Hand-over note: robot kit for schools

I visited a regional education authority that is about to tender for its technical schools. It wants a palm-sized humanoid robot kit, with head, arms and legs, that pupils of 14 and over build, program and show on a desk. We should plan for 2,000 kits a year.

What they need:
- It walks, kicks, does push-ups and rolls over backward. It carries nothing.
- Standing height at most 170 mm, to fit the lockers. Mass at most 300 g.
- It runs from the 12 V, 48 W adapters that the schools own (barrel plug 3.5 mm outside, 1.35 mm inside), and for 10 minutes without the lead.
- It obeys the schools' infrared handsets. One switch on the robot must cut all drives.
- It will fall over daily. Toppling sideways on to an outstretched hand must do no damage. They would also like it to survive a fall off a 750 mm desk.
- Pupils build it with hand tools and without soldering, and change a damaged drive within a 45-minute lesson.
- Dry classrooms, 10 to 30 °C.
- Kits go out by parcel, so any lithium battery needs its UN 38.3 papers.

The tender is decided mostly on price, with a ceiling of 290 euros a kit. That leaves us about 150 euros to make one, tooling included.

For whoever takes this on: we have a toolroom, milling, turning, presses, laser, press brake, welding, moulding machines up to 80 t and an electronics line. Our regular suppliers do castings, gears, springs, extrusions, plating and anodising, die-cut parts, printed parts, batteries and small motors.

The designer's answer:

**What 300 g asks of the joints**

I size the joints for the full 300 g, or 2.94 N.

- Push-up: each hand bears about a third of the weight, 64.5 mm from the shoulder's roll axis. That is 0.98 × 0.0645 = 0.063 N m.
- One-legged squat: with the weight over the ankle, 23 mm below the knee, the knee needs at most 2.94 × 0.023 = 0.068 N m.
- Standing on the outer edge of one sole pad, 30.5 mm from the ankle: 0.090 N m.

A drive that gives 0.05 N m for long and 0.12 N m at stall covers all three, but only briefly.

**Sixteen axes, one servo**

Each leg gets hip roll, hip pitch, knee, ankle pitch and ankle roll. With one pitch axis fewer, the leg could not choose its lift and its stride separately while the foot stays level. Each arm gets shoulder pitch, shoulder roll and elbow. That makes sixteen.

The common 9 g hobby servo has a case 23 mm long. Scaled to it, this layout would stand about 200 mm tall, over the limit. I take a micro servo of 17.5 × 9 × 16 mm and about 8.3 g, with an aluminium case, metal gears of 241:1 and 500 degrees a second. The robot then stands 153 mm. Smaller servos in the arms would save grams, but the push-up already takes more than the rated torque. One type also means buying 32,000 a year of a single item, which the price needs.

**Joints of folded sheet**

Fourteen joints use the same yoke, a U of 1 mm aluminium 5052-H32. A nylon horn drives one cheek through two pegs, and an acetal bush carries the other. A 20 N knock on the hand, along the roll axis, puts 1.29 N m across that joint. Horn and bush, about 18 mm apart, take it as 72 N each; on the shaft alone it would all be bending.

Moulded nylon yokes are the alternative. For equal stiffness they need cheeks about 2.3 mm thick. The legs stand 26 mm apart, and with 1 mm cheeks the facing screw heads clear each other by 1.9 mm. With 2.3 mm cheeks they would collide.

Two yokes back to back make a hip or an ankle. A yoke on a saddle over a servo's tail makes a thigh or an upper arm. At 28,000 yokes a year a progressive die pays. Saddles, angle brackets and shank plates are stamped too. Half-sheared pips set the yokes square, so the play of the screws doesn't matter.

**Feet that miss each other**

A foot centred under its ankle could be only 26 mm wide before it met the other. I shift it 12.5 mm outward and make it 38 × 47 mm, which leaves 13 mm between the feet. The ankle servo lies in a notch of the dome and stands on ribs of the sole. Dome and sole are the same left and right.

**A shoulder that gives**

When the robot topples on to a spread hand, a force along the arm's roll axis turns no servo, so something else must yield. With the centre of mass about 80 mm up, it falls some 18 mm after the tipping point: 2.94 × 0.018 = 0.053 J.

A rigid mount would pass the whole shock to the servo's shaft and the yokes. Instead, both shoulder servos stand on one strip of hard 301 stainless, 44 × 9 × 1.2 mm, screwed to a deck in the torso. Between the screws of deck and servo, 9.75 mm apart, it gives at most 90.6² × 9.75 / 250,000 = 0.32 mm per newton at the hand, less where deck or servo props it, so at 20 N it stores up to ½ × 20² × 0.00032 = 0.064 J. Pressed against the deck, it then bears 20 × 92.8 / 2.16 = 860 MPa at the deck's edge. Lifted off the deck, it bears 20 × 95.5 / 1.73 = 1,100 MPa through a screw hole, while full-hard 301 can yield from about 965.

The shoulder pitch joint has no second cheek. Its yoke sits on a turned aluminium disc, 15 mm across, with three screws.

**A torso that opens**

Load-bearing shells would save metal, but then the robot would come apart whenever a pupil reached the battery. Two 1.6 mm aluminium plates clamp the hip servos, the deck and the neck, and the ABS covers bear none of the limbs' loads. One plate serves front and back. At 4,000 a year it is laser-cut, as are the single deck and wing; a die for each would not pay.

The shells are moulded, with 1.2 mm walls and 1.8 mm at the torso's sides. Most openings lie on the seams, which spares slides; only the chest needs one, for the adapter's plug. Both halves of the head come from one mould. A dark PC panel passes infrared to the receiver and covers the chest's screws.

**Forty-eight watts and loose leads**

Sixteen stalled servos draw 16 × 0.4 A at 6 V, or 38 W. With a converter at about 90 percent that is 43 W, and charging adds about 2 W, so the adapter copes if the converter keeps above 84 percent.

Off the lead, four AA rechargeables would weigh about 108 g and bring the robot to some 350 g. A 26 g lithium pack of 7.4 V and 0.4 Ah keeps the estimate at 270 g. I buy it finished, with its own protection. Two foam pads let it swell by a tenth.

Each servo has one three-core lead to its own socket. A leg's four leads are tied at the thigh and at an ear of the board, with a loop beside the hip, so that no pull reaches a plug. The elbow's slack hangs behind the shoulder.

**Building and mending**

The rear plate comes first, then hip servos, shoulder unit, head and front plate. Each leg is built aside and hung on its hip servo; the arms grow outward from the shoulder. Board, leads, battery and covers follow.

With its horn on, a servo slides into its yoke with 0.95 mm to spare, then shifts along its axis until the horn's pegs enter the cheek. It comes out after the horn screw and the bush. A wide tooth on the spline lets the horn fit one way only.

**Check against the brief**

- Height: met, 153 mm of at most 170.
- Mass: estimated at 270 g, to be weighed.
- Walking, kicking, push-ups, backward roll: the torques worked out above suffice, but kick and roll still need their sums; the moves are to be tested. A low push-up or a deep one-legged squat can't be held for long.
- Adapter: to be tested. About 45 W of its 48 W at worst, if the converter reaches 90 percent; the jack takes its plug.
- Ten minutes without lead: to be tested. All servos at rated torque (16 × 0.17 A at 6 V, 16 W) would empty the 3 Wh pack in about 11 minutes before losses, or just under 10 with the converter's; normal play should draw less. If it doesn't, the pack must grow.
- Infrared: to be tested through the panel.
- Programming: a port lies under the chest panel; the software is still to be written.
- Switch: met. It cuts the controller's supply, and with it the converter of all servos; the robot then sags, as there are no brakes.
- Topple on a hand: missed as drawn. Even 18 N puts 18 × 95.5 / 1.73 = 990 MPa through the strip's screw holes, which are the weak spot. The strip needs more free length, and a clamp instead of holes where it bends most; then it is to be tested. At 20 N the servo's shaft bears 20 × 77 / 4.0 = 385 MPa. Even the 18 N that 0.053 J calls for makes 350 MPa, and a brass shaft, which yields at about 310, would bend. So the shaft is of hardened steel, which stands 900. The seat round it bears up to 20 × 79 × 6 / (4.2 × 3.45²) = 190 MPa at its edges, where glass-filled nylon would give way at about 110. The case is therefore of aluminium 6061-T6, which yields at about 275. All of it is, as the two screws in the tail hold two different parts of the case. Shaft and case raise the price of all sixteen servos.
- Other daily falls: not worked out; repeated topples have to show that covers and neck last.
- Fall off a desk: missed. It brings 2.94 × 0.75 = 2.2 J, far beyond the strip. I see no cheap cure, so I ask the authority whether spare arm parts and drives would do instead. The lithium pack must stay whole all the same, as a crushed one can catch fire: drops from 750 mm have to show it before release.
- Hand tools, no soldering: met, as long as board and lamp come ready soldered from our electronics line, and all leads with their plugs on; the lamp needs a drop of glue.
- Drive changed in a lesson: to be tested. Some servos come out only after their neighbour.
- Dry classroom, 10 to 30 °C: met; nothing is sealed, and lithium cells take charge from 0 to 45 °C.
- UN 38.3: to be confirmed by the pack's supplier.
- Cost: not costed. At 9.40 euros apiece the sixteen servos alone would use up the 150 euros, so their price has to be quoted first. One servo type, one yoke, the shared mouldings and plates, and laser cutting for small numbers serve it; the stronger servo works against it.

One more trade-off: a leg that is spread and raised at once meets the chest, so the controller keeps the hip's pitch plus half its roll under 105 degrees.

design.py (build123d, millimetres) builds the pieces and their assembly, and ends with product, the parts list, where each made piece names the folder of its shop programs. Part 1 of 2:

FILE: design.py
import math
from bisect import bisect
from functools import cache
from itertools import accumulate

from build123d import *


# The robot's own frame has x to its left, y up from the soles and z out of its chest.
LEFT, UP, FRONT = Vector(1, 0, 0), Vector(0, 1, 0), Vector(0, 0, 1)
SIDES = {"left": 1, "right": -1}
HEIGHT = 153

# Screws: ISO 7045 M1.6 with a dry nylon locking patch in metal and servos, 1.7 tapping screws in plastic
THREAD, PITCH, CLEAR = 1.6, 0.35, 1.8
LENGTHS = {"Short": 3, "Deck": 4, "Medium": 5, "Long": 6}
SHORT, DECK, MEDIUM, LONG = (f"{kind} screw, locking patch" for kind in LENGTHS)
TAPPING = "Tapping screw"
HEAD_D, HEAD_H, RECESS, RECESS_DEPTH = 3.2, 1.3, (1.6, 0.4), 0.7
TAPPING_D, TAPPING_L, TAPPING_PITCH, PILOT, TAPPING_CLEAR = 1.7, 6, 0.6, 1.35, 2

# Countersunk screws lie flush in the frame plates, under pack and board: ISO 7046 heads
FLUSH, FLUSH_TAPPING = "Countersunk screw, locking patch", "Countersunk tapping screw"
FLUSH_D, FLUSH_CONE, FLUSH_L, SINK_D = 3, 3.6, 5, 3.7  # the head; its cone run out to the top face; length; countersink

# Locating pips
PIP_D, PIP_H, PIP_PLAY = 1.2, 0.5, 0.05  # milled on the servos
PIP_HOLE = PIP_D + PIP_PLAY
SHEAR_D, SHEAR_HOLE, SHEAR_Y = 0.9, 1, 2.5  # half-sheared on the yokes

# Servo: z along the output, x toward the tail
NOSE, TAIL, CASE_HALF, CASE_TOP = 4.5, 13, 4.5, 8
NOSE_R, TAIL_R = 4, 1.1
STEP_X, STEP_Z = 4.7, 5.7  # the nose is stepped down under the horn
CASE_SEAMS = (1.5, -5.5)  # top, middle and bottom case; the top one holds the shaft's whole journal
SEAT_DEPTH = 0.5  # the idler bush stands in a recess, so that nothing juts out toward the yoke's cheek
JOURNAL_D, JOURNAL_L = 4.2, 3.5
SPLINE_D, SPLINE_ROOT, SPLINE_TEETH, SPLINE_TOP = 3.9, 3.5, 20, 8.75
FACE_X, FACE_Y, PIP_X = 10.5, 2.7, 7.3  # two threads and two pips on the top and the bottom face
FACE_PIPS = [(PIP_X, FACE_Y), (PIP_X, -FACE_Y)]
FACE_HOLES = [(FACE_X, FACE_Y), (FACE_X, -FACE_Y)]
TAPPED_DEPTH, SHALLOW_DEPTH = 4.8, 3.5  # in the corners beside the motor; in the tail and under the potentiometer
OUTLET_X, OUTLET_Z = 11.2, 5  # the lead leaves by either side

# Brackets: one sheet, one bend radius, one hole pattern
SHEET, BEND_R, PATTERN = 1, 1, 3
YOKE_W, YOKE_HALF, REACH = 10, 9.75, 7.5  # width, half the gap, axis to back
WIDE_PATTERN = 5.8  # two holes in the yoke's back, close to the cheeks, for the shoulder horn
IDLER_HOLE = 5.8
COLLAR_D, COLLAR_H = THREAD - PITCH + SHEET, 0.6  # drawn, so that a thread is one diameter long
YOKE_PIPS = [(j * SHEAR_Y, k * (YOKE_W + SHEAR_D + PIP_PLAY) / 2) for j in (1, -1) for k in (1, -1)]  # they flank a crossed yoke
SADDLE_HALF, SADDLE_LEG = CASE_TOP + 0.05, 5.5
ANGLE_W, ANGLE_DROP, ANGLE_LEG, ANGLE_HOLE_X, ANGLE_HOLE_Z = 13, 4, 8.5, 18.6, 3.6
PLATE_X = YOKE_W / 2 + 0.4  # plates on a servo's face begin outside the yoke's cheek
CORNER_R = 1.5

# Horn and idler bush
HORN_D, HORN_T, HUB_D, HUB_Z, SPLINE_PLAY = 8.6, 1.3, 6.5, STEP_Z + 0.2, 0.01
PEG_D, PEG_TIP, PEG_H = CLEAR + 0.06, CLEAR - 0.1, 0.8  # the pegs wedge in the yoke's holes and leave no backlash
ENTRY_PLAY = YOKE_HALF - CASE_TOP - PEG_H  # 0.95 between the cheeks while a servo with its horn slides in
CAP_D, CAP_T = 9, 1.6
BUSH_D, BUSH_GRIP, END_PLAY = 5.6, 3, 0.35
DISC_D, DISC_T, DISC_EDGE, DISC_ROOT, LEAD_IN_D = 15, 2, 0.2, 0.4, SPLINE_D + 0.2  # the shoulder horn
DISC_TAPS = [(0, WIDE_PATTERN), (0, -WIDE_PATTERN)]

# Each leg's four leads are tied two by two on the thigh's outer flank and on an ear of the board
LEAD_D, LEAD_PITCH = 1, 1.1
TIE_X, TIE_W, TIE_L, TIE_T, TIE_HEAD = 9.4, 1.8, 100, 0.8, (3, 3, 2.2)
PERCH_W, PERCH_L, PERCH_T, PERCH_R = 5, 4, 4, 0.5  # a rubber pad holds them out past the yokes' cheeks and the idler bushes

# Axes: heights above the soles, and distances from the middle
LEG_X, SHANK = 13, 23
LINK = TAIL + SHEET + REACH  # servo, saddle and yoke: upper arm and thigh
ANKLE_ROLL_Y = 10
ANKLE_PITCH_Y = ANKLE_ROLL_Y + 2 * REACH
KNEE_Y = ANKLE_PITCH_Y + SHANK
HIP_PITCH_Y = KNEE_Y + LINK
HIP_ROLL_Y = HIP_PITCH_Y + 2 * REACH
SHOULDER_Y, SHOULDER_X = 121, 27
ARM_ROLL_X = SHOULDER_X + REACH
ELBOW_X = ARM_ROLL_X + LINK

# Mouldings
WALL, DRAFT, BOSS_DRAFT = 1.2, 3, 0.7
BOSS_D, WELL_D, WELL_WALL, WELL_FLOOR = 3.5, 3.7, 1, 1  # screw bosses and screw wells
TAPPING_FLOOR = 1.5  # of the wells in pods and soles
RIB_T = 1
DOWEL_D, DOWEL_H, DOWEL_RIB, DOWEL_PLAY = 2.6, 1.5, 1, 0.2  # a cross in a tube locates two half shells

# Torso frame: y from the shoulder axis
HIP_Y = HIP_ROLL_Y - SHOULDER_Y
SHOULDER_SERVO_X = SHOULDER_X - DISC_T - SPLINE_TOP
FRAME = 1.6  # the sheet of plates and deck, and the deck's bend radius
PLATE_Z = CASE_TOP + FRAME
PLATE_HALF, PLATE_TOP, BAR_HALF, BAR_L, TAB_HALF = 11.5, 6.3, 19, 8.4, 3
WING_HALF, WING_W, WING_T, WING_SCREW_X = 22, 9, 1.2, 3.5
WING_SWAY = 1.4  # room above each shoulder servo for the wing to give
DECK_Y, FLANGE_HALF, FLANGE_H = -TAIL - WING_T - FRAME, 6.2, 9
HIP_SCREWS, HIP_PIPS = ([(s * (LEG_X - y), HIP_Y + x) for x, y in spots for s in (1, -1)] for spots in (FACE_HOLES, FACE_PIPS))
DECK_SCREWS = [(3.2, -9.7), (-3.2, -9.7)]
NECK_SCREWS = [(2.8, -0.3), (-2.8, -0.3)]
BOARD_SCREWS = [(9.4, -22), (-9.4, -22), (2.8, 3.6)]
CHEST_SCREWS = [(8.7, -7.7), (-8.7, -7.7)]
BACK_SCREWS = [(0, 3.6), (0, -34)]

# The pack lies between two foam pads, which let it swell by a tenth and keep knocks on the back off it
PACK_W, PACK_L, PACK_T, PACK_Y = 36, 30, 10.8, -15.2  # two pouch cells and their protection board in a sleeve
FOAM_W, FOAM_L, FOAM_T, FOAM_R, FOAM_FITTED = 34, 28, 2, 3, 1.5
SHIELD_T, SHIELD_R = 0.5, 2
PACK_Z = -(PLATE_Z + SHIELD_T + FOAM_FITTED + PACK_T / 2)
BACK_DEPTH = PACK_T / 2 + FOAM_FITTED + WALL - PACK_Z

# Torso covers: depth, then width, lower end, upper end and corner radius at the rim and at the face
SEAM, EDGE_R, TORSO_TOP = 0.1, 5, 10.5  # under a knock the rims bear on each other
SIDE_WALL = 1.8  # the sides stand free beside the hips and take the knocks
CHEST = (22.8, (48, -36, TORSO_TOP, 11), (45, -34.5, 9, 9.5))
BACK = (BACK_DEPTH, (48, -40.5, TORSO_TOP, 11), (46.8, -39, 4.5, 9.5))
HIP_ARCH_Y, HIP_ARCH_H, BACK_ARCH_H = -26, 18, 13.6  # the chest's arch also lets the legs' leads out sideways
ARM_NOTCH_Y, ARM_NOTCH_W, ARM_NOTCH_H = -17.5, 4, 3  # for the arms' leads
SIDE_LUG_Y, TOP_LUG_X, LUG_W, LUG_H, LUG_PLAY = -23, 9.2, 1.2, 1.8, 0.2  # four lugs of the back stand inside the chest's rim
CRADLE_YS, CRADLE_Z = (SIDE_LUG_Y, -8), 13  # ribs beside the battery
PORT_X, PORT_D = 12.5, 3.1  # the lamp, on the left of the neck
PANEL_W, PANEL_L, PANEL_T, PANEL_Y, PANEL_R = 32, 24.5, 1.7, -16.8, 2
NAIL_X, NAIL_W, NAIL_L, NAIL_H = 6.5, 8, 1.5, 0.6  # a notch under the panel's edge beside each hook
GUARD_Y, GUARD_L, GUARD_W = 2.6, 24, 1.4  # the ridge above the switch, as high as the panel
HATCH_Y, HATCH_W, HATCH_L = -18.3, 27, 14  # under the panel, over the receiver and the programming port
HOOK_W, HOOK_T, HOOK_L, BARB, BARB_L = 3.4, 1.05, 6.2, 0.55, 1.6
HOOK_LEAN, BARB_RAMP = HOOK_L * math.tan(math.radians(DRAFT)), BARB * math.tan(math.radians(30))

# Head: rows of x from the shoulder axis, half width, half depth and fullness
NECK_HALF, NECK_DEEP = 7, 6.8
HEAD = [(-3, NECK_HALF, NECK_DEEP, 4), (4, NECK_HALF, NECK_DEEP, 4), (10.5, NECK_HALF, NECK_DEEP, 3),
        (13.5, 10, 9.7, 2.3), (HEIGHT - SHOULDER_Y, 11, 11, 2)]
CROWN, HEAD_DOWELS = 14.5, (20, 4.5)

# Forearm pod: rows of x from the elbow, half width, height and fullness
POD = [(-1, 10, 7, 3), (7, 10.3, 8.8, 3), (15, 10.3, 9.4, 2.9), (27, 10.3, 9.6, 2.4), (33, 9.1, 8.8, 2.2),
       (38, 6.7, 6.6, 2), (43, 3, 3, 2)]
POD_TONGUE_X, POD_TONGUE_HALF, POD_SKIRT_X, POD_RAKE, POD_DOWEL_X = 0.8, 7, 7, 10, 31
POD_PILOT_END = 8.3
POD_SLOT_X, POD_SLOT_Y, POD_SLOT_W = 13, 6.3, 3.6  # the elbow's lead leaves sideways

# Foot: rows of height above the sole plate, half width, half length and fullness
FOOT_X = 25.5
PAD_T, PAD_INSET, PAD_HOLE, SOLE_T = 0.5, 1, 3.6, 1.5
DOME = [(0, 19, 23.5, 2.15), (18, 18.8, 23.3, 2.15)]
DOME_CROWN = 15
NOTCH_X, NOTCH_HALF, NOTCH_R = 2, 12.9, 8
SOLE_Y = PAD_T + SOLE_T
BRACKET_SEAT, TOE_SEAT = ANKLE_ROLL_Y + ANGLE_DROP - SHEET - SOLE_Y, 7.6  # the sole's wells rise to short bosses in the dome
FOOT_PILOT_END, TOE_PILOT_END = 16.1, 12.7
FOOT_SCREWS = [(LEG_X + ANGLE_HOLE_X - FOOT_X, k * ANGLE_HOLE_Z) for k in (1, -1)]
TOE_SCREWS = [(3, 15.5), (3, -15.5)]
RIB_H = 1.2  # locates the dome on the sole
BED_L, BED_Y, BED_H = 12, 2.5, ANKLE_ROLL_Y - CASE_HALF - SOLE_Y  # ribs on which the ankle's servo stands

# Electrics
SPACER_D, SPACER_H = 3.3, 2
BOARD_W, BOARD_L, BOARD_T, BOARD_Y, BOARD_R, BOARD_HOLE = 38, 36, 1, -12, 3.5, 2
BOARD_Z = PLATE_Z + SPACER_H + BOARD_T
EAR_XS, EAR_YS, EAR_R = (13, 21.5), (-31, -26.2), 1.2  # an ear at both lower corners
EYE_AT, EYE_D = (19.1, -28.2), 2.2  # takes the tie
PLUG_PITCH, SOCKET_W, SOCKET_H, MATED_H = 1.25, 3.2, 4.2, 5.5  # Molex PicoBlade 53047 and 51021
CHANNELS = ["hip pitch", "knee", "ankle pitch", "ankle roll", "hip roll", "elbow", "shoulder roll", "shoulder pitch"]
SERVO_PORTS = {f"{side} {axis}": (s * 15, -27 + 4.25 * k) for side, s in SIDES.items() for k, axis in enumerate(CHANNELS)}
LAMP_PORT, MODULE_PORT, RECEIVER_AT = (8.5, 3), (5.1, -17.5), (-5.6, -16.9)
BATTERY_PORT, LOCK_PITCH, LOCK_W, LOCK_L, LOCK_H = (0, -25.4), 2, 12, 7.6, 2  # Molex Pico-Lock 205338 and 205341
SUPPLY_PORT, JACK_W, JACK_L, JACK_H, JACK_AXIS = (-5.8, 1.8), 8, 9.3, 5.3, 2.8  # DC jack for a 3.5 x 1.35 barrel plug
BARREL_D, BARREL_BORE, BARREL_L, BARREL_IN = 3.5, 1.35, 9.5, 7.5
GRIP_D, GRIP_L, RELIEF_L = 6, 9, 4  # the plug's moulded body
SWITCH_AT, SWITCH_L, SWITCH_W, SWITCH_H = (7.3, -1.6), 8.6, 4.4, 4.7
KNOB, KNOB_H, SWITCH_TRAVEL, SWITCH_PITCH = 2, 2, 2, 2
SWITCH_TOP = CHEST[0] + PANEL_T - KNOB_H - 0.7  # panel and ridge stand above the knob and guard it
CORE_D, PACK_CORE_D = 1.1, 1.4  # cores of AWG 24 and AWG 20

# At a shoulder pitch of 90, the middle of its travel, the roll lowers the arms to the sides; at 180 it brings them forward.
# The spline's wide tooth puts every yoke opposite the tail at the servo's centre; no range ends more than 103 of its 110 degrees from there.
# A leg that is spread and raised at once meets the chest: the controller keeps hip pitch plus half the hip roll under 105.
RANGES = {"shoulder pitch": (0, 180), "shoulder roll": (-70, 90), "elbow": (-57, 103), "hip roll": (-15, 75),
          "hip pitch": (-52, 98), "knee": (-12, 118), "ankle pitch": (-60, 60), "ankle roll": (-58, 12)}
LYING = {"shoulder pitch": (20, 10), "shoulder roll": (9, -4), "elbow": (3, 10), "hip roll": (-2, 1),
         "hip pitch": (-5, -3.7), "knee": (0, 3), "ankle pitch": (11, 18), "ankle roll": (0, 0)}


# ---------------------------------------------------------------- lofted shells

def section(x, half, high, n, slope=0.0, floor=None):
    """The outline across X at x. n: 2 an ellipse, 4 full. With floor, only the part above it, leaning in by slope."""
    edges, base = [], floor or 0
    for rise in (high - base, -high)[:1 if floor is not None else 2]:
        lean = min(slope * abs(rise), 0.6 * half)
        turns = [k * math.pi / 400 for k in range(401)]
        lifts = [math.sin(t) ** (2 / n) if 0 < k < 400 else 0 for k, t in enumerate(turns)]
        fine = [Vector(x, (half - lean * r) * math.copysign(abs(math.cos(t)) ** (2 / n), math.cos(t)), base + rise * r)
                for t, r in zip(turns, lifts)]
        run = [0, *accumulate((b - a).length for a, b in zip(fine, fine[1:]))]
        spots = [(bisect(run, run[-1] * k / 12) - 1, run[-1] * k / 12) for k in range(1, 12)]
        points = [fine[i] + (fine[i + 1] - fine[i]) * ((s - run[i]) / (run[i + 1] - run[i])) for i, s in spots]
        ways = [Vector(0, -lean, way * rise).normalized() * (run[-1] / 12) for way in (1, -1)]
        edges.append(Edge.make_spline([fine[0], *points, fine[-1]], ways, parameters=list(range(13)), scale=False))
    if floor is not None:
        edges.append(Edge.make_line((x, -half, base), (x, half, base)))
    return Wire(edges)


def domed(row, depth):
    """Rows that close a shell in a dome over depth."""
    x, half, high, n = row
    return [(x - depth * (1 - math.sqrt(1 - f * f)), half * f, high * f, n)
            for f in (1, 0.99, 0.97, 0.93, 0.87, 0.8, 0.7, 0.6, 0.5, 0.4, 0.3, 0.2, 0.12)]


def even(rows, count=22):
    """Rows at even steps, on curves that pass through the given ones and never overshoot them."""
    steps = [math.hypot(b[0] - a[0], max(abs(b[1] - a[1]), abs(b[2] - a[2]))) for a, b in zip(rows, rows[1:])]
    rates = [[(v - u) / h for u, v in zip(a, b)] for a, b, h in zip(rows, rows[1:], steps)]
    between = [[2 * p * q / (p + q) if p * q > 0 else 0 for p, q in zip(a, b)] for a, b in zip(rates, rates[1:])]
    slopes, out = [rates[0], *between, rates[-1]], []
    for i in range(count):
        s, k = i * sum(steps) / (count - 1), 0
        while k < len(steps) - 1 and s > steps[k]:
            s, k = s - steps[k], k + 1
        t, h = s / steps[k], steps[k]
        out.append([(1 + 2 * t) * (1 - t) ** 2 * a + t * (1 - t) ** 2 * h * p + t * t * (3 - 2 * t) * b + t * t * (t - 1) * h * q
                    for a, b, p, q in zip(rows[k], rows[k + 1], slopes[k], slopes[k + 1])])
    return out


def steepness(rows, k, column):
    a, b = rows[max(k - 1, 0)], rows[min(k + 1, len(rows) - 1)]
    return min(math.hypot(1, (b[column] - a[column]) / (b[0] - a[0])), 4)


def skin(rows, crown, inset=0.0, half_shell=True, at=Plane.XY):
    """A smooth solid along X that ends in a dome of height crown, or flat. With inset: the room inside, open at the first row."""
    if inset:
        rows = [(r[0], r[1] - inset * steepness(rows, k, 1), r[2] - inset * steepness(rows, k, 2), r[3]) for k, r in enumerate(rows)]
        before, last = rows[-2:]
        back = 0 if crown else inset / (last[0] - before[0])
        end = (last[0] - inset, *(b + (a - b) * back for a, b in zip(before[1:], last[1:])))
        rows = [(rows[0][0] - 0.5, *rows[0][1:]), *rows[1:-1], end]
    rows = even([*rows[:-1], *domed(rows[-1], crown - inset)] if crown else rows)
    if not half_shell:
        return Solid.make_loft([at * section(*r) for r in rows])
    slope, floor = math.tan(math.radians(DRAFT)), -0.3 if inset else 0
    return Solid.make_loft([at * section(*r, slope * steepness(rows, k, 1), floor) for k, r in enumerate(rows)])


UPRIGHT = Plane((0, 0, 0), x_dir=(0, 0, 1), z_dir=(0, 1, 0))  # rows that rise along z


@cache
def head_skin(inset=0.0):
    return skin(HEAD, CROWN, inset)


@cache
def pod_skin(inset=0.0):
    return skin(POD, 0, inset)


@cache
def dome_skin(inset=0.0):
    return skin(DOME, DOME_CROWN, inset, half_shell=False, at=UPRIGHT)


def footprint(inset=0.0, z=0.0):
    """The outline of the foot, inset from the dome's rim."""
    _, half, long, n = DOME[0]
    return Face(UPRIGHT * section(z, half - inset, long - inset, n))


@cache
def cover_skin(form, inset=0.0):
    """A torso cover as one solid, from the seam to its face. With inset: the room inside."""
    depth, rim, face = form
    with BuildPart() as cover:
        for z in (-1 if inset else SEAM / 2, depth - inset):
            width, low, high, radius = (a + (b - a) * z / depth for a, b in zip(rim, face))
            with BuildSketch(Plane.XY.offset(z)), Locations((0, (low + high) / 2)):
                RectangleRounded(width - 2 * inset * SIDE_WALL / WALL, high - low - 2 * inset, radius - inset)
        loft(ruled=True)
        fillet(cover.edges().group_by(Axis.Z)[-1], EDGE_R - inset)
    return cover.part.solid()


def post(at, start, end, d):
    """A drafted boss or core pin along z: d across at start, wider toward end."""
    length = abs(end - start)
    plane = Plane((*at, start), z_dir=(0, 0, end - start))
    return Solid.make_cone(d / 2, d / 2 + length * math.tan(math.radians(BOSS_DRAFT)), length, plane)


def pin(at, start, end, d):
    """A straight hole or peg along z."""
    return Solid.make_cylinder(d / 2, abs(end - start), Plane((*at, min(start, end))))


def pilot(at, mouth, end):
    """A drafted hole for a tapping screw, cored a little into the shell's wall against sink."""
    return post(at, end, mouth - 0.1, PILOT - 2 * (end - mouth - 2) * math.tan(math.radians(BOSS_DRAFT)))


def rib(at, size, start, end):
    """A drafted block along z: size across at start, wider toward end."""
    with BuildPart() as block:
        with BuildSketch(Plane.XY.offset(start)), Locations(at):
            Rectangle(*size)
        extrude(amount=end - start, taper=-BOSS_DRAFT)
    return block.part


def dowel(at, top):
    """A cross of two ribs, from the shell's wall at top to beyond the seam."""
    with BuildPart() as ribs:
        with BuildSketch(Plane.XY.offset(-DOWEL_H)), Locations(at):
            Rectangle(DOWEL_D, DOWEL_RIB)
            Rectangle(DOWEL_RIB, DOWEL_D)
        extrude(amount=top + DOWEL_H, taper=-0.5)
        chamfer(ribs.edges().group_by(Axis.Z)[0], 0.3)
    return ribs.part


def dowel_tube(at, top):
    """The tube that takes the other half's cross, cored to the wall."""
    bore = math.hypot(DOWEL_D, DOWEL_RIB)
    return post(at, 0, top, bore + DOWEL_PLAY + 2 * DOWEL_RIB) - post(at, top + 0.1, -0.1, bore)


def arch(plane, centre, width, height, radius, length):
    """A drafted notch in a rim: an outline on plane, open at the seam, drawn out along the plane's normal."""
    lean = math.tan(math.radians(DRAFT)) * (height + 2)
    with BuildPart() as notch:
        with BuildSketch(plane) as outline:
            with Locations((centre, 0)):
                Polygon((-width / 2 - lean, -2), (width / 2 + lean, -2), (width / 2, height), (-width / 2, height), align=None)
            fillet(outline.vertices().group_by(Axis.Y)[-1], radius)
        extrude(amount=length)
    return notch.part


# ---------------------------------------------------------------- brackets

def channel(back, leg, half, toward, sheet=SHEET, radius=BEND_R):
    """The section of a bent U: its back's outside at x = back, legs that run leg along toward, half its inner gap."""
    with BuildSketch() as profile:
        with Locations((back + toward * leg, 0)):
            RectangleRounded(2 * leg, 2 * (half + sheet), radius + sheet)
            RectangleRounded(2 * (leg - sheet), 2 * half, radius, mode=Mode.SUBTRACT)
        with Locations((back + toward * leg / 2, 0)):
            Rectangle(leg, 4 * half, mode=Mode.INTERSECT)
    return profile.sketch


def make_yoke():
    """Carries a servo between horn (+z) and idler bush. Its back takes a horn, a servo's tail or a second yoke, crossed."""
    profile = channel(REACH, REACH + YOKE_W / 2, YOKE_HALF, -1)
    with BuildPart() as yoke:
        extrude(Plane.XZ * profile, YOKE_W / 2, both=True)
        with BuildSketch():
            Circle(YOKE_W / 2)
            Rectangle(2 * REACH, 2 * YOKE_W, align=(Align.MIN, Align.CENTER))
        extrude(amount=2 * YOKE_HALF, both=True, mode=Mode.INTERSECT)
        with BuildSketch(), Locations((0, 0), (0, PATTERN), (0, -PATTERN)):
            Circle(CLEAR / 2)
        extrude(amount=2 * YOKE_HALF, mode=Mode.SUBTRACT)
        with BuildSketch():
            Circle(IDLER_HOLE / 2)
        extrude(amount=-2 * YOKE_HALF, mode=Mode.SUBTRACT)
        with BuildSketch(Plane.YZ.offset(REACH - SHEET)), Locations((PATTERN, 0), (-PATTERN, 0)):
            Circle(COLLAR_D / 2)
        extrude(amount=-COLLAR_H)
        with BuildSketch(Plane.YZ):
            with Locations((0, 0), (0, PATTERN), (0, -PATTERN), *DISC_TAPS):
                Circle(CLEAR / 2)
            with Locations((PATTERN, 0), (-PATTERN, 0)):
                Circle(THREAD / 2)
        extrude(amount=2 * REACH, mode=Mode.SUBTRACT)
        for x, mode in ((REACH, Mode.ADD), (REACH - SHEET, Mode.SUBTRACT)):
            with BuildSketch(Plane.YZ.offset(x)), Locations(YOKE_PIPS):
                Circle(SHEAR_D / 2)
            extrude(amount=PIP_H, mode=mode)
    return yoke.part


def make_saddle():
    """Straddles a servo's tail, and takes the next yoke's pips in its back."""
    profile = channel(TAIL + SHEET, SADDLE_LEG, SADDLE_HALF, -1)
    with BuildPart() as saddle:
        extrude(Plane.XZ * profile, CASE_HALF, both=True)
        fillet(saddle.edges().filter_by(Axis.Z).group_by(Axis.X)[0], CORNER_R)
        with BuildSketch(Plane.YZ):
            with Locations((0, PATTERN), (0, -PATTERN)):
                Circle(CLEAR / 2)
            with Locations(YOKE_PIPS):
                Circle(SHEAR_HOLE / 2)
        extrude(amount=2 * TAIL, mode=Mode.SUBTRACT)
    return saddle.part


def make_angle_bracket():
    """Ties a pod or a foot to its servo's tail"""
    with BuildPart() as bracket:
        with BuildSketch() as profile:
            with Locations((TAIL, -ANGLE_DROP)):
                Rectangle(SHEET, ANGLE_DROP + CASE_HALF, align=Align.MIN)
                Rectangle(ANGLE_LEG, SHEET, align=Align.MIN)
            fillet(profile.vertices().sort_by_distance((TAIL, -ANGLE_DROP))[0], BEND_R + SHEET)
            fillet(profile.vertices().sort_by_distance((TAIL + SHEET, SHEET - ANGLE_DROP))[0], BEND_R)
        extrude(amount=ANGLE_W / 2, both=True)
        fillet(bracket.edges().filter_by(Axis.X).group_by(Axis.Y)[-1] + bracket.edges().filter_by(Axis.Y).group_by(Axis.X)[-1], CORNER_R)
        with BuildSketch(Plane.YZ), Locations((0, PATTERN), (0, -PATTERN)):
            Circle(CLEAR / 2)
        extrude(amount=2 * TAIL, mode=Mode.SUBTRACT)
        with BuildSketch(Plane.XZ), Locations((ANGLE_HOLE_X, ANGLE_HOLE_Z), (ANGLE_HOLE_X, -ANGLE_HOLE_Z)):
            Circle(TAPPING_CLEAR / 2)
        extrude(amount=2 * ANGLE_DROP, mode=Mode.SUBTRACT)
    return bracket.part


SHANK_HOLES, SHANK_PIPS = ([*spots, *((y, x - SHANK) for x, y in spots)] for spots in (FACE_HOLES, FACE_PIPS))
SHANK_OUTLINE = [(TAIL, CASE_HALF), (PLATE_X, CASE_HALF), (PLATE_X, -CASE_HALF), (0, TAIL - SHANK), (-CASE_HALF, TAIL - SHANK),
                 (-CASE_HALF, PLATE_X - SHANK), (CASE_HALF, PLATE_X - SHANK), (CASE_HALF, -TAIL), (TAIL, -CASE_HALF)]


def make_shank_bracket():
    """About the knee: one on each side joins the knee servo, tail forward, to the ankle servo, and takes the knee's moment edgewise."""
    with BuildPart() as bracket:
        with BuildSketch() as outline:
            Polygon(*SHANK_OUTLINE, align=None)
            fillet(outline.vertices(), CORNER_R)
            with Locations(SHANK_HOLES):
                Circle(CLEAR / 2, mode=Mode.SUBTRACT)
            with Locations(SHANK_PIPS):
                Circle(PIP_HOLE / 2, mode=Mode.SUBTRACT)
        extrude(amount=SHEET)
    return bracket.part


PLATE_TAPS = sorted({(s * x, y) for x, y in BOARD_SCREWS + CHEST_SCREWS + BACK_SCREWS for s in (1, -1)})  # one plate serves front and back
PLATE_HOLES = HIP_SCREWS + DECK_SCREWS + NECK_SCREWS


def make_frame_plate():
    """Two of these sandwich the hip servos, the shoulder deck and the neck, with their countersinks outward"""
    bar_y, tab_y = HIP_Y + PLATE_X + BAR_L / 2, BACK_SCREWS[1][1] - TAB_HALF
    with BuildPart() as plate:
        with BuildSketch() as outline:
            with Locations((0, bar_y)):
                Rectangle(2 * BAR_HALF, BAR_L)
                Rectangle(2 * PLATE_HALF, PLATE_TOP - bar_y, align=(Align.CENTER, Align.MIN))
                Rectangle(2 * TAB_HALF, bar_y - tab_y, align=(Align.CENTER, Align.MAX))
            fillet(outline.vertices(), CORNER_R)
            with Locations(HIP_PIPS):
                Circle(PIP_HOLE / 2, mode=Mode.SUBTRACT)
            with Locations(PLATE_TAPS):
                Circle(THREAD / 2, mode=Mode.SUBTRACT)
        extrude(amount=FRAME)
        with Locations(Plane.XY.offset(FRAME)), Locations(PLATE_HOLES):
            CounterSinkHole(CLEAR / 2, SINK_D / 2, counter_sink_angle=90)
    return plate.part


DECK_TAPS = [*(((*at, k * CASE_TOP), (0, 0, -k)) for at in DECK_SCREWS for k in (1, -1)),
             *(((s * WING_SCREW_X, DECK_Y + FRAME, 0), (0, -1, 0)) for s in (1, -1))]
WING_HOLES = [s * x for s in (1, -1) for x in (WING_SCREW_X, SHOULDER_SERVO_X - PATTERN, SHOULDER_SERVO_X + PATTERN)]


def make_shoulder_deck():
    """A channel between the frame plates; the wing is screwed into it"""
    profile = channel(DECK_Y, FLANGE_H, CASE_TOP - FRAME, 1, FRAME, FRAME)
    with BuildPart() as deck:
        extrude(Plane.YZ * profile, FLANGE_HALF, both=True)
        fillet(deck.edges().filter_by(Axis.Z).group_by(Axis.Y)[-1], CORNER_R)
        with Locations([Plane(at, z_dir=-Vector(way)) for at, way in DECK_TAPS]):
            Hole(THREAD / 2, FRAME)
    return deck.part


def make_shoulder_wing():
    """A strip of hard stainless steel that carries both shoulder servos by their tails"""
    with BuildPart() as wing:
        with BuildSketch():
            RectangleRounded(2 * WING_HALF, WING_W, CORNER_R)
            with Locations([(x, 0) for x in WING_HOLES]):
                Circle(CLEAR / 2, mode=Mode.SUBTRACT)
        extrude(amount=WING_T)
    return wing.part


# ---------------------------------------------------------------- joint pieces

def spline(play=0.0):
    """The section of the servo's 20-tooth output spline. Three teeth are run together into a wide one, so that the horn fits one way only."""
    corners = [Vector((SPLINE_ROOT if k % 2 and abs(k) > 1 else SPLINE_D) / 2 + play, 0).rotate(Axis.Z, 180 * k / SPLINE_TEETH)
               for k in range(-SPLINE_TEETH, SPLINE_TEETH)]
    return Face(Wire.make_polygon(corners))


def make_horn():
    """Sits on the spline; its two pegs drive the yoke"""
    with BuildPart() as horn:
        with BuildSketch(Plane.XY.offset(YOKE_HALF)):
            Circle(HORN_D / 2)
        extrude(amount=-HORN_T)
        with BuildSketch(Plane.XY.offset(HUB_Z)):
            Circle(HUB_D / 2)
        extrude(amount=YOKE_HALF - HORN_T - HUB_Z)
        fillet(horn.edges().filter_by(GeomType.CIRCLE).group_by(Axis.Z)[1].sort_by(SortBy.RADIUS)[0], 0.4)
        with Locations((0, PATTERN, YOKE_HALF), (0, -PATTERN, YOKE_HALF)):
            Cone(PEG_D / 2, PEG_TIP / 2, PEG_H, align=(Align.CENTER, Align.CENTER, Align.MIN))
        chamfer(horn.edges().group_by(Axis.Z)[-1], 0.2)
        extrude(spline(SPLINE_PLAY).moved(Pos(0, 0, HUB_Z)), SPLINE_TOP - HUB_Z, dir=(0, 0, 1), mode=Mode.SUBTRACT)
        with Locations((0, 0, HUB_Z)):
            Cone(LEAD_IN_D / 2, SPLINE_ROOT / 2 - 0.05, 0.35, align=(Align.CENTER, Align.CENTER, Align.MIN), mode=Mode.SUBTRACT)
        Cylinder(CLEAR / 2, 4 * YOKE_HALF, mode=Mode.SUBTRACT)
    return horn.part


def make_shoulder_horn():
    """A metal disc on the spline that backs the overhung yoke. The centre screw and two more hold the yoke, and its pips clock it"""
    face = SPLINE_TOP + DISC_T
    with BuildPart() as horn:
        with BuildSketch(Plane.XZ) as profile:
            Polygon((CLEAR / 2, HUB_Z), (HORN_D / 2, HUB_Z), (HORN_D / 2, SPLINE_TOP), (DISC_D / 2, SPLINE_TOP), (DISC_D / 2, face),
                    (CLEAR / 2, face), align=None)
            chamfer(profile.vertices().group_by(Axis.X)[-1] + profile.vertices().group_by(Axis.Y)[0].sort_by(Axis.X)[-1:], DISC_EDGE)
            fillet(profile.vertices().sort_by_distance((HORN_D / 2, SPLINE_TOP))[0], DISC_ROOT)
        revolve(axis=Axis.Z)
        extrude(spline(SPLINE_PLAY).moved(Pos(0, 0, HUB_Z)), SPLINE_TOP - HUB_Z, dir=(0, 0, 1), mode=Mode.SUBTRACT)
        with Locations((0, 0, HUB_Z)):
            Cone(LEAD_IN_D / 2, 0, LEAD_IN_D / 2, align=(Align.CENTER, Align.CENTER, Align.MIN), mode=Mode.SUBTRACT)
        with BuildSketch(Plane.XY.offset(face)):
            with Locations(DISC_TAPS):
                Circle(THREAD / 2)
            with Locations(YOKE_PIPS):
                Circle(SHEAR_HOLE / 2)
        extrude(amount=-DISC_T, mode=Mode.SUBTRACT)
    return horn.part


CAP_Z = YOKE_HALF + SHEET + END_PLAY
BUSH_FOOT = CASE_TOP - SEAT_DEPTH
CAP_SEAT = BUSH_FOOT + BUSH_GRIP


def make_idler_bush():
    """The pivot opposite the horn: screwed into the servo's recess, it turns in the yoke's second cheek."""
    with BuildPart() as bush:
        with BuildSketch(Plane.XZ) as profile:
            Polygon((CLEAR / 2, BUSH_FOOT), (BUSH_D / 2, BUSH_FOOT), (BUSH_D / 2, CAP_Z), (CAP_D / 2, CAP_Z), (CAP_D / 2, CAP_Z + CAP_T),
                    (WELL_D / 2, CAP_Z + CAP_T), (WELL_D / 2, CAP_SEAT), (CLEAR / 2, CAP_SEAT), align=None)
            chamfer(profile.vertices().sort_by_distance((BUSH_D / 2, BUSH_FOOT))[0], 0.2)
            fillet(profile.vertices().sort_by_distance((CAP_D / 2, CAP_Z + CAP_T))[0], 0.8)
        revolve(axis=Axis.Z)
    return bush.part


# ---------------------------------------------------------------- shells

def rim_notches(side=1):
    """What both torso covers leave open: shoulder servos, neck and lamp. side: -1 in the back cover, which is turned over."""
    across = Plane.YZ.offset(-SHOULDER_X)
    upward = Plane.XZ.offset(-TORSO_TOP - 1)
    low, high = -TAIL - WING_SWAY - 0.5, HORN_D / 2 + WING_SWAY
    shoulders = arch(across, (low + high) / 2, high - low, CASE_HALF + 0.8, 1, 2 * SHOULDER_X)
    neck = arch(upward, 0, 2 * NECK_HALF + 0.5, NECK_DEEP + 0.4, 3, 5)
    lamp = Solid.make_cylinder(PORT_D / 2, 4, Plane((side * PORT_X, TORSO_TOP + 1, 0), z_dir=(0, -1, 0)))
    return [shoulders, neck, lamp]


def plug_hole(length=5):
    """The adapter's plug enters in front of the neck; the wall round its body spares the jack a sideways pull"""
    radius, plane = GRIP_D / 2 + 0.2, Plane((SUPPLY_PORT[0], TORSO_TOP - 3, BOARD_Z + JACK_AXIS), z_dir=UP)
    return Solid.make_cone(radius, radius + length * math.tan(math.radians(DRAFT)), length, plane)


def hip_arch(height):
    """Room for the hips to swing out sideways."""
    return arch(Plane.YZ.offset(-SHOULDER_X), HIP_ARCH_Y - 12, 24, height, 4, 2 * SHOULDER_X)


def well(at, seat, top, grown=0.0, floor=WELL_FLOOR):
    """The room for a screw's head and driver, above a floor that rests at seat."""
    return post(at, seat + floor * (1 - grown / WELL_WALL), top, WELL_D + 2 * grown)


HOOK_PLACES = [Pos(0, PANEL_Y) * Rot(0, 0, turn) * Pos(0, PANEL_L / 2) for turn in (0, 180)]


def chest_notches():
    """The chest also lets in the leads of legs and arms."""
    return [*rim_notches(), hip_arch(HIP_ARCH_H),
            arch(Plane.YZ.offset(-SHOULDER_X), ARM_NOTCH_Y + 1, ARM_NOTCH_W + 2, ARM_NOTCH_H, 1, 2 * SHOULDER_X)]


def make_chest_cover():
    depth = CHEST[0]
    with BuildPart() as cover:
        add(cover_skin(CHEST))
        add(cover_skin(CHEST, WALL), mode=Mode.SUBTRACT)
        add([well(at, BOARD_Z, depth - WALL / 2, WELL_WALL) for at in CHEST_SCREWS])
        fillet(cover.edges(Select.NEW).filter_by(GeomType.CIRCLE).group_by(Axis.Z)[-1], 0.5)
        add([well(at, BOARD_Z, depth + 1) for at in CHEST_SCREWS], mode=Mode.SUBTRACT)
        add([pin(at, 0, depth, CLEAR) for at in CHEST_SCREWS], mode=Mode.SUBTRACT)
        with BuildSketch(Plane.XY.offset(depth - HOOK_L - 0.05)), Locations(HOOK_PLACES), Locations((0, HOOK_LEAN + 0.08 + WALL / 2)):
            Rectangle(HOOK_W, WALL)  # ledges for the panel's hooks
        extrude(amount=HOOK_L - WALL / 2, taper=-0.5)
        with BuildSketch(Plane.XY.offset(depth)):
            with Locations(HOOK_PLACES), Locations((0, HOOK_LEAN)):
                Rectangle(HOOK_W + 0.3, HOOK_T + 2 * BARB, align=(Align.CENTER, Align.MAX))
            with Locations((0, HATCH_Y)):
                RectangleRounded(HATCH_W, HATCH_L, 2)
            with Locations(SWITCH_AT):
                RectangleRounded(SWITCH_L + 0.6, SWITCH_W + 0.6, 0.4)
        extrude(amount=-WALL - 0.2, mode=Mode.SUBTRACT)
        with BuildSketch(Plane.XY.offset(depth)), Locations((0, GUARD_Y)):
            SlotOverall(GUARD_L, GUARD_W)
        extrude(amount=PANEL_T, taper=DRAFT)
        fillet(cover.edges().group_by(Axis.Z)[-1], 0.4)
        add([*chest_notches(), plug_hole()], mode=Mode.SUBTRACT)
    return cover.part


def screw_notch(grown=0.0):
    """The upper screw's well in the back cover, which is open toward the head."""
    with BuildPart() as notch:
        with BuildSketch(Plane.XY.offset(PLATE_Z + WELL_FLOOR * (1 - grown / WELL_WALL))), Locations(BACK_SCREWS[0]), Locations((0, 4)):
            SlotCenterToCenter(8, WELL_D + 2 * grown, rotation=90)
        extrude(amount=BACK[0], taper=-BOSS_DRAFT)
    return notch.part


def lug():
    """The tip of a rib on the back cover's wall, which lies at +x; it rises past the seam and has a ramp."""
    with BuildPart() as tip:
        with BuildSketch(Plane.XZ):
            Polygon((0, -LUG_H), (LUG_W - 0.4, -LUG_H), (LUG_W - 0.05, 0.7 - LUG_H), (LUG_W, SEAM / 2), (-0.03, SEAM / 2), align=None)
        extrude(amount=RIB_T / 2, both=True)
    return tip.part


def make_back_cover():
    """Cradles the battery; its lugs set the chest's rim on its own"""
    depth, lower = BACK[0], BACK_SCREWS[1]
    side, top = (inside - LUG_PLAY - LUG_W for inside in (BACK[1][0] / 2 - SIDE_WALL, TORSO_TOP - WALL))
    with BuildPart() as cover:
        add(cover_skin(BACK))
        add(cover_skin(BACK, WALL), mode=Mode.SUBTRACT)
        add([*rim_notches(-1), hip_arch(BACK_ARCH_H)], mode=Mode.SUBTRACT)
        for s in (1, -1):
            for place in (Pos(s * side, SIDE_LUG_Y) * Rot(0, 0, 90 - 90 * s), Pos(s * TOP_LUG_X, top) * Rot(0, 0, 90)):
                add(cover_skin(BACK, WALL / 2) & place * rib((LUG_W - 0.03, 0), (2 * LUG_W, RIB_T), SEAM / 2, depth))
                add(place * lug())
            add([cover_skin(BACK, WALL / 2) & rib((s * (PACK_W / 2 + LUG_PLAY + 3), y), (6, RIB_T), CRADLE_Z, depth) for y in CRADLE_YS])
        add(cover_skin(BACK, WALL / 2) & screw_notch(WELL_WALL))
        add(cover_skin(BACK, WALL / 2) & well(lower, PLATE_Z, depth, WELL_WALL))
        add([screw_notch(), well(lower, PLATE_Z, depth + 1)], mode=Mode.SUBTRACT)
        add([pin(at, 0, depth, CLEAR) for at in BACK_SCREWS], mode=Mode.SUBTRACT)
    return cover.part


def nail_notches():
    with BuildPart() as notches:
        with BuildSketch(Plane.XY.offset(NAIL_H)), Locations((NAIL_X, -PANEL_L / 2), (-NAIL_X, PANEL_L / 2)):
            RectangleRounded(NAIL_W, 2 * NAIL_L, 0.8)
        extrude(amount=-1, taper=-DRAFT)
    return notches.part


def make_chest_panel():
    """Of a dark grade that passes infrared to the receiver. Two hooks snap it over the screw wells;
    their barbs are ramped, so that a nail in one of the notches prises it off."""
    edge, knee = PANEL_L / 2, PANEL_L / 2 + HOOK_LEAN
    with BuildPart() as panel:
        with BuildSketch():
            RectangleRounded(PANEL_W, PANEL_L, PANEL_R)
        extrude(amount=PANEL_T, taper=DRAFT)
        fillet(panel.edges().group_by(Axis.Z)[-1], 0.5)
        add(nail_notches(), mode=Mode.SUBTRACT)
        for turn in (0, 180):
            with BuildSketch(Plane(Rot(0, 0, turn) * Plane.YZ.location)):
                Polygon((edge - HOOK_T, 0), (knee - HOOK_T + 0.1, -HOOK_L - BARB_L), (knee - 0.2, -HOOK_L - BARB_L),
                        (knee + BARB, -HOOK_L - BARB_RAMP - 0.3), (knee + BARB, -HOOK_L - BARB_RAMP), (knee, -HOOK_L), (edge, 0), align=None)
            extrude(amount=HOOK_W / 2, both=True)
    return panel.part


def make_head_shell():
    """Face and back of the head are one moulding; the neck is screwed between the frame plates."""
    screws = [(y, x) for x, y in NECK_SCREWS]
    peg, socket = HEAD_DOWELS, (HEAD_DOWELS[0], -HEAD_DOWELS[1])
    with BuildPart() as shell:
        add(head_skin())
        add(head_skin(WALL), mode=Mode.SUBTRACT)
        add([dowel(peg, 6), head_skin(WALL / 2) & dowel(peg, 12), head_skin(WALL / 2) & dowel_tube(socket, 9.6)])
        add([post(at, 2.5, NECK_DEEP - WALL / 2, BOSS_D) for at in screws])
        add([pin(at, NECK_DEEP - WALL / 2, CASE_TOP, BOSS_D - 0.1) for at in screws])
        add([pin(at, 0, CASE_TOP, PILOT) for at in screws], mode=Mode.SUBTRACT)
    return shell.part


POD_MOUTH = Plane((POD_SKIRT_X, 0, 0), z_dir=(1, 0, -math.tan(math.radians(POD_RAKE))))
POD_SCREWS = [(ANGLE_HOLE_X, k * ANGLE_HOLE_Z) for k in (1, -1)]


def make_outer_pod():
    """The forearm's outer half: a tongue over the elbow, notched for the yoke's cheeks."""
    with BuildPart() as pod:
        add(pod_skin())
        add(pod_skin(WALL), mode=Mode.SUBTRACT)
        with BuildSketch(Plane.XY.offset(-1)) as root:
            with Locations((POD_SKIRT_X, 0)):
                Rectangle(20, 30, align=(Align.MAX, Align.CENTER))
            with Locations((POD_TONGUE_X, 0)):
                RectangleRounded(20, 2 * POD_TONGUE_HALF, 4, align=(Align.MIN, Align.CENTER), mode=Mode.SUBTRACT)
        extrude(amount=14, mode=Mode.SUBTRACT)
        add([pod_skin(WALL / 2) & post(at, ANGLE_DROP, 12, BOSS_D) for at in POD_SCREWS])
        add([pilot(at, ANGLE_DROP, POD_PILOT_END) for at in POD_SCREWS], mode=Mode.SUBTRACT)
        add(dowel((POD_DOWEL_X, 0), 8.4))
    return pod.part


POD_SEAT = SHEET - ANGLE_DROP  # the inner half's wells reach across the seam to the bracket


def lead_slots():
    """One on each flank, so that the inner half serves both arms."""
    with BuildPart() as slots:
        with BuildSketch(Plane.XY.offset(1)), Locations((POD_SLOT_X, POD_SLOT_Y), (POD_SLOT_X, -POD_SLOT_Y)):
            RectangleRounded(POD_SLOT_X, POD_SLOT_W - 0.6, 1, align=(Align.MAX, Align.CENTER))
        extrude(amount=11, taper=-DRAFT)
    return slots.part


def make_inner_pod():
    """The forearm's inner half, cut back so that the elbow can bend"""
    with BuildPart() as pod:
        add(pod_skin())
        add(pod_skin(WALL), mode=Mode.SUBTRACT)
        split(bisect_by=POD_MOUTH)
        add(lead_slots(), mode=Mode.SUBTRACT)
        for at in POD_SCREWS:
            column = well(at, POD_SEAT, 12, WELL_WALL)
            add([pod_skin(WALL / 2) & column, split(column, Plane.XY.offset(2), Keep.BOTTOM, mode=Mode.PRIVATE)])
        add([well(at, POD_SEAT, 12, floor=TAPPING_FLOOR) for at in POD_SCREWS], mode=Mode.SUBTRACT)
        add([pin(at, POD_SEAT, 0, TAPPING_CLEAR) for at in POD_SCREWS], mode=Mode.SUBTRACT)
        add(dowel_tube((POD_DOWEL_X, 0), 8.4))
    return pod.part


def ankle_notch():
    """The opening for the ankle on the foot's inner side."""
    with BuildPart() as notch:
        with BuildSketch(Plane.XY.offset(-1)), Locations((NOTCH_X, 0)):
            RectangleRounded(40, 2 * NOTCH_HALF, NOTCH_R, align=(Align.MAX, Align.CENTER))
        extrude(amount=25, taper=-DRAFT)
    return notch.part


def make_foot_dome():
    """The same on both feet."""
    bosses = [(at, BRACKET_SEAT + SHEET, FOOT_PILOT_END) for at in FOOT_SCREWS] + [(at, TOE_SEAT, TOE_PILOT_END) for at in TOE_SCREWS]
    with BuildPart() as dome:
        add(dome_skin())
        add(dome_skin(WALL), mode=Mode.SUBTRACT)
        add(ankle_notch(), mode=Mode.SUBTRACT)
        add([dome_skin(WALL / 2) & post(at, seat, 20, BOSS_D) for at, seat, _ in bosses])
        add([pilot(*boss) for boss in bosses], mode=Mode.SUBTRACT)
    return dome.part


SOLE_WELLS = [(at, BRACKET_SEAT) for at in FOOT_SCREWS] + [(at, TOE_SEAT) for at in TOE_SCREWS]


def make_sole():
    """Closes the dome from below, and bears the robot's weight on ribs straight under the ankle; its top is z = 0"""
    ankle = LEG_X - FOOT_X
    with BuildPart() as sole:
        loft([footprint(0.15, -SOLE_T), footprint()])
        rim = Solid.extrude(footprint(WALL + 0.2), (0, 0, RIB_H)) - Solid.extrude(footprint(WALL + 0.2 + RIB_T, -1), (0, 0, 3 * RIB_H))
        add(rim - ankle_notch())
        add([rib((ankle + BED_L / 2 - RIB_T, k * BED_Y), (BED_L, RIB_T), BED_H, -0.1) for k in (1, -1)])
        add(rib((ankle + RIB_T / 2, 0), (RIB_T, 2 * BED_Y), BED_H, -0.1))
        add([post(at, seat, -0.1, WELL_D + 2 * WELL_WALL) for at, seat in SOLE_WELLS])
        fillet(sole.edges().filter_by(GeomType.CIRCLE).group_by(Axis.Z)[0], 0.4)
        add([post(at, seat - TAPPING_FLOOR, -SOLE_T - 1, WELL_D) for at, seat in SOLE_WELLS], mode=Mode.SUBTRACT)
        add([pin(at, 0, seat, TAPPING_CLEAR) for at, seat in SOLE_WELLS], mode=Mode.SUBTRACT)
    return sole.part


def make_sole_pad():
    """Self-adhesive rubber"""
    with BuildPart() as pad:
        extrude(footprint(PAD_INSET), PAD_T, dir=(0, 0, 1))
        with BuildSketch(), Locations(FOOT_SCREWS + TOE_SCREWS):
            Circle(PAD_HOLE / 2)
        extrude(amount=PAD_T, mode=Mode.SUBTRACT)
    return pad.part


def make_battery_pad():
    """Soft self-adhesive foam, one on the shield and one in the back cover; a swollen pack squeezes them to half"""
    with BuildPart() as pad:
        with BuildSketch():
            RectangleRounded(FOAM_W, FOAM_L, FOAM_R)
        extrude(amount=FOAM_T)
    return pad.part


def make_battery_shield():
    """Self-adhesive film over the frame plate's edges and flush screw heads"""
    with BuildPart() as shield:
        with BuildSketch():
            RectangleRounded(PACK_W, PACK_L, SHIELD_R)
        extrude(amount=SHIELD_T)
    return shield.part


def make_lead_pad():
    """Self-adhesive rubber under the leads on the thigh's flank"""
    with BuildPart() as pad:
        with BuildSketch():
            RectangleRounded(PERCH_L, PERCH_W, PERCH_R)
        extrude(amount=PERCH_T)
    return pad.part


EYES = [(s * EYE_AT[0], EYE_AT[1]) for s in (1, -1)]


def make_main_board():
    """Controller, motion memory, receiver, charger, 6 V converter, current sensing and the sockets; two ears take the legs' ties"""
    (root, tip), (low, high) = EAR_XS, EAR_YS
    half = [(root, BOARD_Y - BOARD_L / 2), (root + 2 * EAR_R, low), (tip, low), (tip, high), (BOARD_W / 2, high), (BOARD_W / 2, BOARD_Y + BOARD_L / 2)]
    with BuildPart() as board:
        with BuildSketch() as outline:
            Polygon(*half, *((-x, y) for x, y in reversed(half)), align=None)
            top = outline.vertices().group_by(Axis.Y)[-1]
            fillet(outline.vertices() - top, EAR_R)
            fillet(outline.vertices().group_by(Axis.Y)[-1], BOARD_R)
            with Locations(BOARD_SCREWS + CHEST_SCREWS):
                Circle(BOARD_HOLE / 2, mode=Mode.SUBTRACT)
            with Locations(EYES):
                Circle(EYE_D / 2, mode=Mode.SUBTRACT)
        extrude(amount=BOARD_T)
    return board.part


# ---------------------------------------------------------------- bought parts

STANDING = (Align.CENTER, Align.CENTER, Align.MIN)
HANGING = (Align.CENTER, Align.CENTER, Align.MAX)

CASE_TAPS = [((0, 0, -BUSH_FOOT), (0, 0, 1), SHALLOW_DEPTH),
             *[((TAIL, 0, k * PATTERN), (-1, 0, 0), SHALLOW_DEPTH) for k in (1, -1)],
             *[((*at, s * CASE_TOP), (0, 0, -s), TAPPED_DEPTH) for at in FACE_HOLES for s in (1, -1)]]


def make_servo_case():
    """Holds a 6 mm potentiometer under the output, a 6 mm coreless motor beside it from x = 3.2 to 9.2, four spur stages of 241:1
    and the driver board. Its threads are tapped in the aluminium and stop short of them."""
    with BuildPart() as case:
        with BuildSketch() as outline:
            with Locations((-NOSE, 0)):
                Rectangle(NOSE + TAIL, 2 * CASE_HALF, align=(Align.MIN, Align.CENTER))
            fillet(outline.vertices().group_by(Axis.X)[0], NOSE_R)
        extrude(amount=CASE_TOP, both=True)
        fillet(case.edges().filter_by(Axis.Y).group_by(Axis.X)[-1], TAIL_R)
        with Locations((STEP_X, 0, STEP_Z)):
            Box(TAIL, TAIL, CASE_TOP, align=(Align.MAX, Align.CENTER, Align.MIN), mode=Mode.SUBTRACT)
        for z in CASE_SEAMS:
            with BuildSketch(Plane.XY.offset(z)):
                with Locations((TAIL - TAIL_R, 0)):
                    Rectangle(2 * TAIL, TAIL, align=(Align.MAX, Align.CENTER))
                add(offset(outline.sketch, -0.15, mode=Mode.PRIVATE), mode=Mode.SUBTRACT)
            extrude(amount=0.2, mode=Mode.SUBTRACT)
        for s in (1, -1):
            with BuildSketch(Plane.XY.offset(s * CASE_TOP)), Locations(FACE_PIPS):
                Circle(PIP_D / 2)
            extrude(amount=s * PIP_H)
            chamfer(case.edges().group_by(Axis.Z)[-(s > 0)], 0.15)
        with Locations((0, 0, -BUSH_FOOT)):
            Cylinder(BUSH_D / 2 + 0.04, SEAT_DEPTH, align=HANGING, mode=Mode.SUBTRACT)
        with Locations((0, 0, STEP_Z)):
            Cylinder(JOURNAL_D / 2 + 0.02, JOURNAL_L, align=HANGING, mode=Mode.SUBTRACT)
        with Locations((OUTLET_X, CASE_HALF, OUTLET_Z), (OUTLET_X, -CASE_HALF, OUTLET_Z)):
            Box(1.4, 1.2, 2.6, mode=Mode.SUBTRACT)
        add([Solid.make_cylinder(THREAD / 2, depth, Plane(at, z_dir=way)) for at, way, depth in CASE_TAPS], mode=Mode.SUBTRACT)
    return case.part


def make_servo_output():
    with BuildPart() as output:
        with Locations((0, 0, STEP_Z)):
            Cylinder(JOURNAL_D / 2, JOURNAL_L - 0.05, align=HANGING)
        extrude(spline().moved(Pos(0, 0, STEP_Z)), SPLINE_TOP - STEP_Z, dir=(0, 0, 1))
        with Locations((0, 0, SPLINE_TOP)):
            Cylinder(THREAD / 2, TAPPED_DEPTH, align=HANGING, mode=Mode.SUBTRACT)
    return output.part


def cross_recess(z):
    with BuildSketch(Plane.XY.offset(z)) as recess:
        Rectangle(*RECESS)
        Rectangle(*RECESS, rotation=90)
    return recess.sketch


def make_screw(length, d=THREAD, point=0.2):
    """A pan head with a cross recess; the shank points to -z."""
    with BuildPart() as screw:
        Cylinder(HEAD_D / 2, HEAD_H, align=STANDING)
        fillet(screw.edges().group_by(Axis.Z)[-1], 0.75)
        Cylinder(d / 2, length, align=HANGING)
        chamfer(screw.edges().group_by(Axis.Z)[0], point)
        extrude(cross_recess(HEAD_H), -RECESS_DEPTH, mode=Mode.SUBTRACT)
    return screw.part


def make_flush_screw(length, d=THREAD, point=0.2):
    """A countersunk head with a cross recess; its top is z = 0, and the length includes it."""
    with BuildPart() as screw:
        with BuildSketch(Plane.XZ):
            Polygon((0, 0), (0, -length), (d / 2 - point, -length), (d / 2, point - length), (d / 2, (d - FLUSH_CONE) / 2),
                    (FLUSH_D / 2, (FLUSH_D - FLUSH_CONE) / 2), (FLUSH_D / 2, 0), align=None)
        revolve(axis=Axis.Z)
        extrude(cross_recess(0), -RECESS_DEPTH, mode=Mode.SUBTRACT)
    return screw.part


def make_board_spacer():
    """Soldered to a ring on the board's underside."""
    with BuildPart() as spacer:
        Cylinder(SPACER_D / 2, SPACER_H, align=STANDING)
        Cylinder(CLEAR / 2, SPACER_H, align=STANDING, mode=Mode.SUBTRACT)
    return spacer.part


def plug_nose(pins, tight=0.0):
    """The keyed section that a PicoBlade plug and its socket share; contacts and lock dimples are left out"""
    with BuildSketch() as nose:
        Rectangle((pins - 1) * PLUG_PITCH + 2 + tight, SOCKET_W - 1)
        Rectangle(1, SOCKET_W / 2, align=(Align.CENTER, Align.MIN))
    return nose.sketch


def make_socket(pins):
    nose = Plane.XY.offset(SOCKET_H) * plug_nose(pins)
    with BuildPart() as socket:
        Box((pins - 1) * PLUG_PITCH + 3, SOCKET_W, SOCKET_H, align=STANDING)
        extrude(nose, 1 - SOCKET_H, mode=Mode.SUBTRACT)
    return socket.part


def make_plug(pins):
    nose = Plane.XY.offset(SOCKET_H) * plug_nose(pins, 0.04)
    with BuildPart() as plug:
        extrude(nose, 1.3 - SOCKET_H)
        with Locations((0, 0, SOCKET_H)):
            Box((pins - 1) * PLUG_PITCH + 3, SOCKET_W - 0.6, MATED_H - SOCKET_H, align=STANDING)
    return plug.part


def make_power_socket():
    """For the pack; it lies on the board with its mouth toward -y."""
    with BuildPart() as socket:
        Box(LOCK_W, LOCK_L, LOCK_H, align=STANDING)
        with Locations((0, -1.5, LOCK_H)):
            Box(LOCK_W - 2, LOCK_L, LOCK_H - 0.3, align=HANGING, mode=Mode.SUBTRACT)
        with Locations((0, 0, LOCK_H)):
            Box(LOCK_W, LOCK_L, 0.2, align=HANGING)
        with Locations((LOCK_PITCH, 0, 0.3)):
            Box(0.6, LOCK_L, 0.3, align=STANDING)  # key
    return socket.part


def make_power_plug():
    with BuildPart() as plug:
        with Locations((0, -1.2, 0.3)):
            Box(LOCK_W - 1.96, LOCK_L - 1, LOCK_H - 0.5, align=STANDING)
        with Locations((LOCK_PITCH, 0, 0.3)):
            Box(0.7, 2 * LOCK_L, 0.35, align=STANDING, mode=Mode.SUBTRACT)
    return plug.part


def make_dc_jack():
    """Along z, with its mouth at z = 0; the board lies toward +y."""
    with BuildPart() as jack:
        with Locations((0, JACK_AXIS - JACK_H / 2, 0)):
            Box(JACK_W, JACK_H, JACK_L, align=HANGING)
        Cylinder(BARREL_D / 2 + 0.2, BARREL_IN, align=HANGING, mode=Mode.SUBTRACT)
        with Locations((0, 0, -BARREL_IN)):
            Cylinder(BARREL_BORE / 2 + 0.01, BARREL_IN - 1, align=STANDING)
    return jack.part


def make_adapter_plug():
    """Moulded on the adapter's twin lead; z = 0 is the jack's mouth."""
    bore, barrel, grip, shoulder = BARREL_BORE / 2, BARREL_D / 2, GRIP_D / 2, BARREL_L - BARREL_IN
    end = shoulder + GRIP_L
    with BuildPart() as plug:
        with BuildSketch(Plane.XZ):
            Polygon((0, 0), (bore, 0), (bore, -BARREL_IN), (barrel - 0.3, -BARREL_IN), (barrel, 0.3 - BARREL_IN), (barrel, shoulder),
                    (grip, shoulder), (grip, end - 1), (grip - 1, end), (CORE_D + 0.3, end + RELIEF_L), (0, end + RELIEF_L), align=None)
        revolve(axis=Axis.Z)
    return plug.part


def make_battery():
    with BuildPart() as pack:
        Box(PACK_W, PACK_L, PACK_T)
        fillet(pack.edges(), 2)
    return pack.part


def make_switch_body():
    """A slide switch on a raised frame, soldered by its feet and three pins; only its knob comes through the chest."""
    top = SWITCH_TOP - BOARD_Z
    with BuildPart() as switch:
        with Locations((0, 0, top)):
            Box(SWITCH_L, SWITCH_W, SWITCH_H, align=HANGING)
            Box(KNOB + SWITCH_TRAVEL, KNOB + 0.1, 2, align=HANGING, mode=Mode.SUBTRACT)
        with GridLocations(SWITCH_PITCH, 0, 3, 1):
            Box(0.6, 0.4, top - SWITCH_H, align=STANDING)
        with GridLocations(SWITCH_L - 0.4, 0, 2, 1):
            Box(0.4, SWITCH_W, top - SWITCH_H, align=STANDING)
    return switch.part


def make_switch_knob():
    with BuildPart() as knob:
        with Locations((0, 0, SWITCH_TOP - BOARD_Z - 1.95)):
            Box(KNOB, KNOB, KNOB_H + 1.95, align=STANDING)
    return knob.part


def make_lamp():
    """A 3 mm LED, its legs cut short; it is glued into the chest cover's half of its hole."""
    with BuildPart() as lamp:
        Cylinder(1.5, 5.2, align=STANDING)
        fillet(lamp.edges().group_by(Axis.Z)[-1], 1.45)
        Cylinder(1.9, 1, align=STANDING)
        with GridLocations(2.5, 0, 2, 1):
            Box(0.5, 0.5, 1.5, align=HANGING)
    return lamp.part


def cable_tie(corners, head):
    """A strap drawn tight round an outline across x; its head stands on the strap at head, toward +z."""
    with BuildPart() as tie:
        with BuildSketch(Plane.YZ):
            Polygon(*corners, align=None)
            offset(amount=TIE_T)
            Polygon(*corners, align=None, mode=Mode.SUBTRACT)
        extrude(amount=TIE_W / 2, both=True)
        with Locations((0, head[0], head[1] + TIE_T / 2)):
            Box(*TIE_HEAD, align=STANDING)
    return tie.part


FLANK = SADDLE_HALF + SHEET


def make_thigh_tie():
    """Round a servo, its saddle, and the pad with four leads at +y; the head lies behind the thigh."""
    half = [(-FLANK, CASE_HALF), (FLANK, CASE_HALF), (FLANK + PERCH_T, PERCH_W / 2 + 0.05), (FLANK + PERCH_T + 2 * LEAD_PITCH, LEAD_PITCH)]
    return cable_tie([*((y, -z) for y, z in half), *reversed(half)], (0, CASE_HALF))


def make_board_tie():
    """Through the board's eye at y = 0 and round its ear, with four leads on top; z = 0 is the board's top."""
    edge, high = EAR_YS[0] - EYE_AT[1], 2 * LEAD_PITCH
    return cable_tie([(edge, -BOARD_T), (-TIE_T / 2, -BOARD_T), (-TIE_T / 2, high), (edge, high)], (edge / 2 - TIE_T / 2, high))


# ---------------------------------------------------------------- axes and pose

def frame(origin, x_dir, z_dir):
    return Location(Plane(origin, x_dir, z_dir))
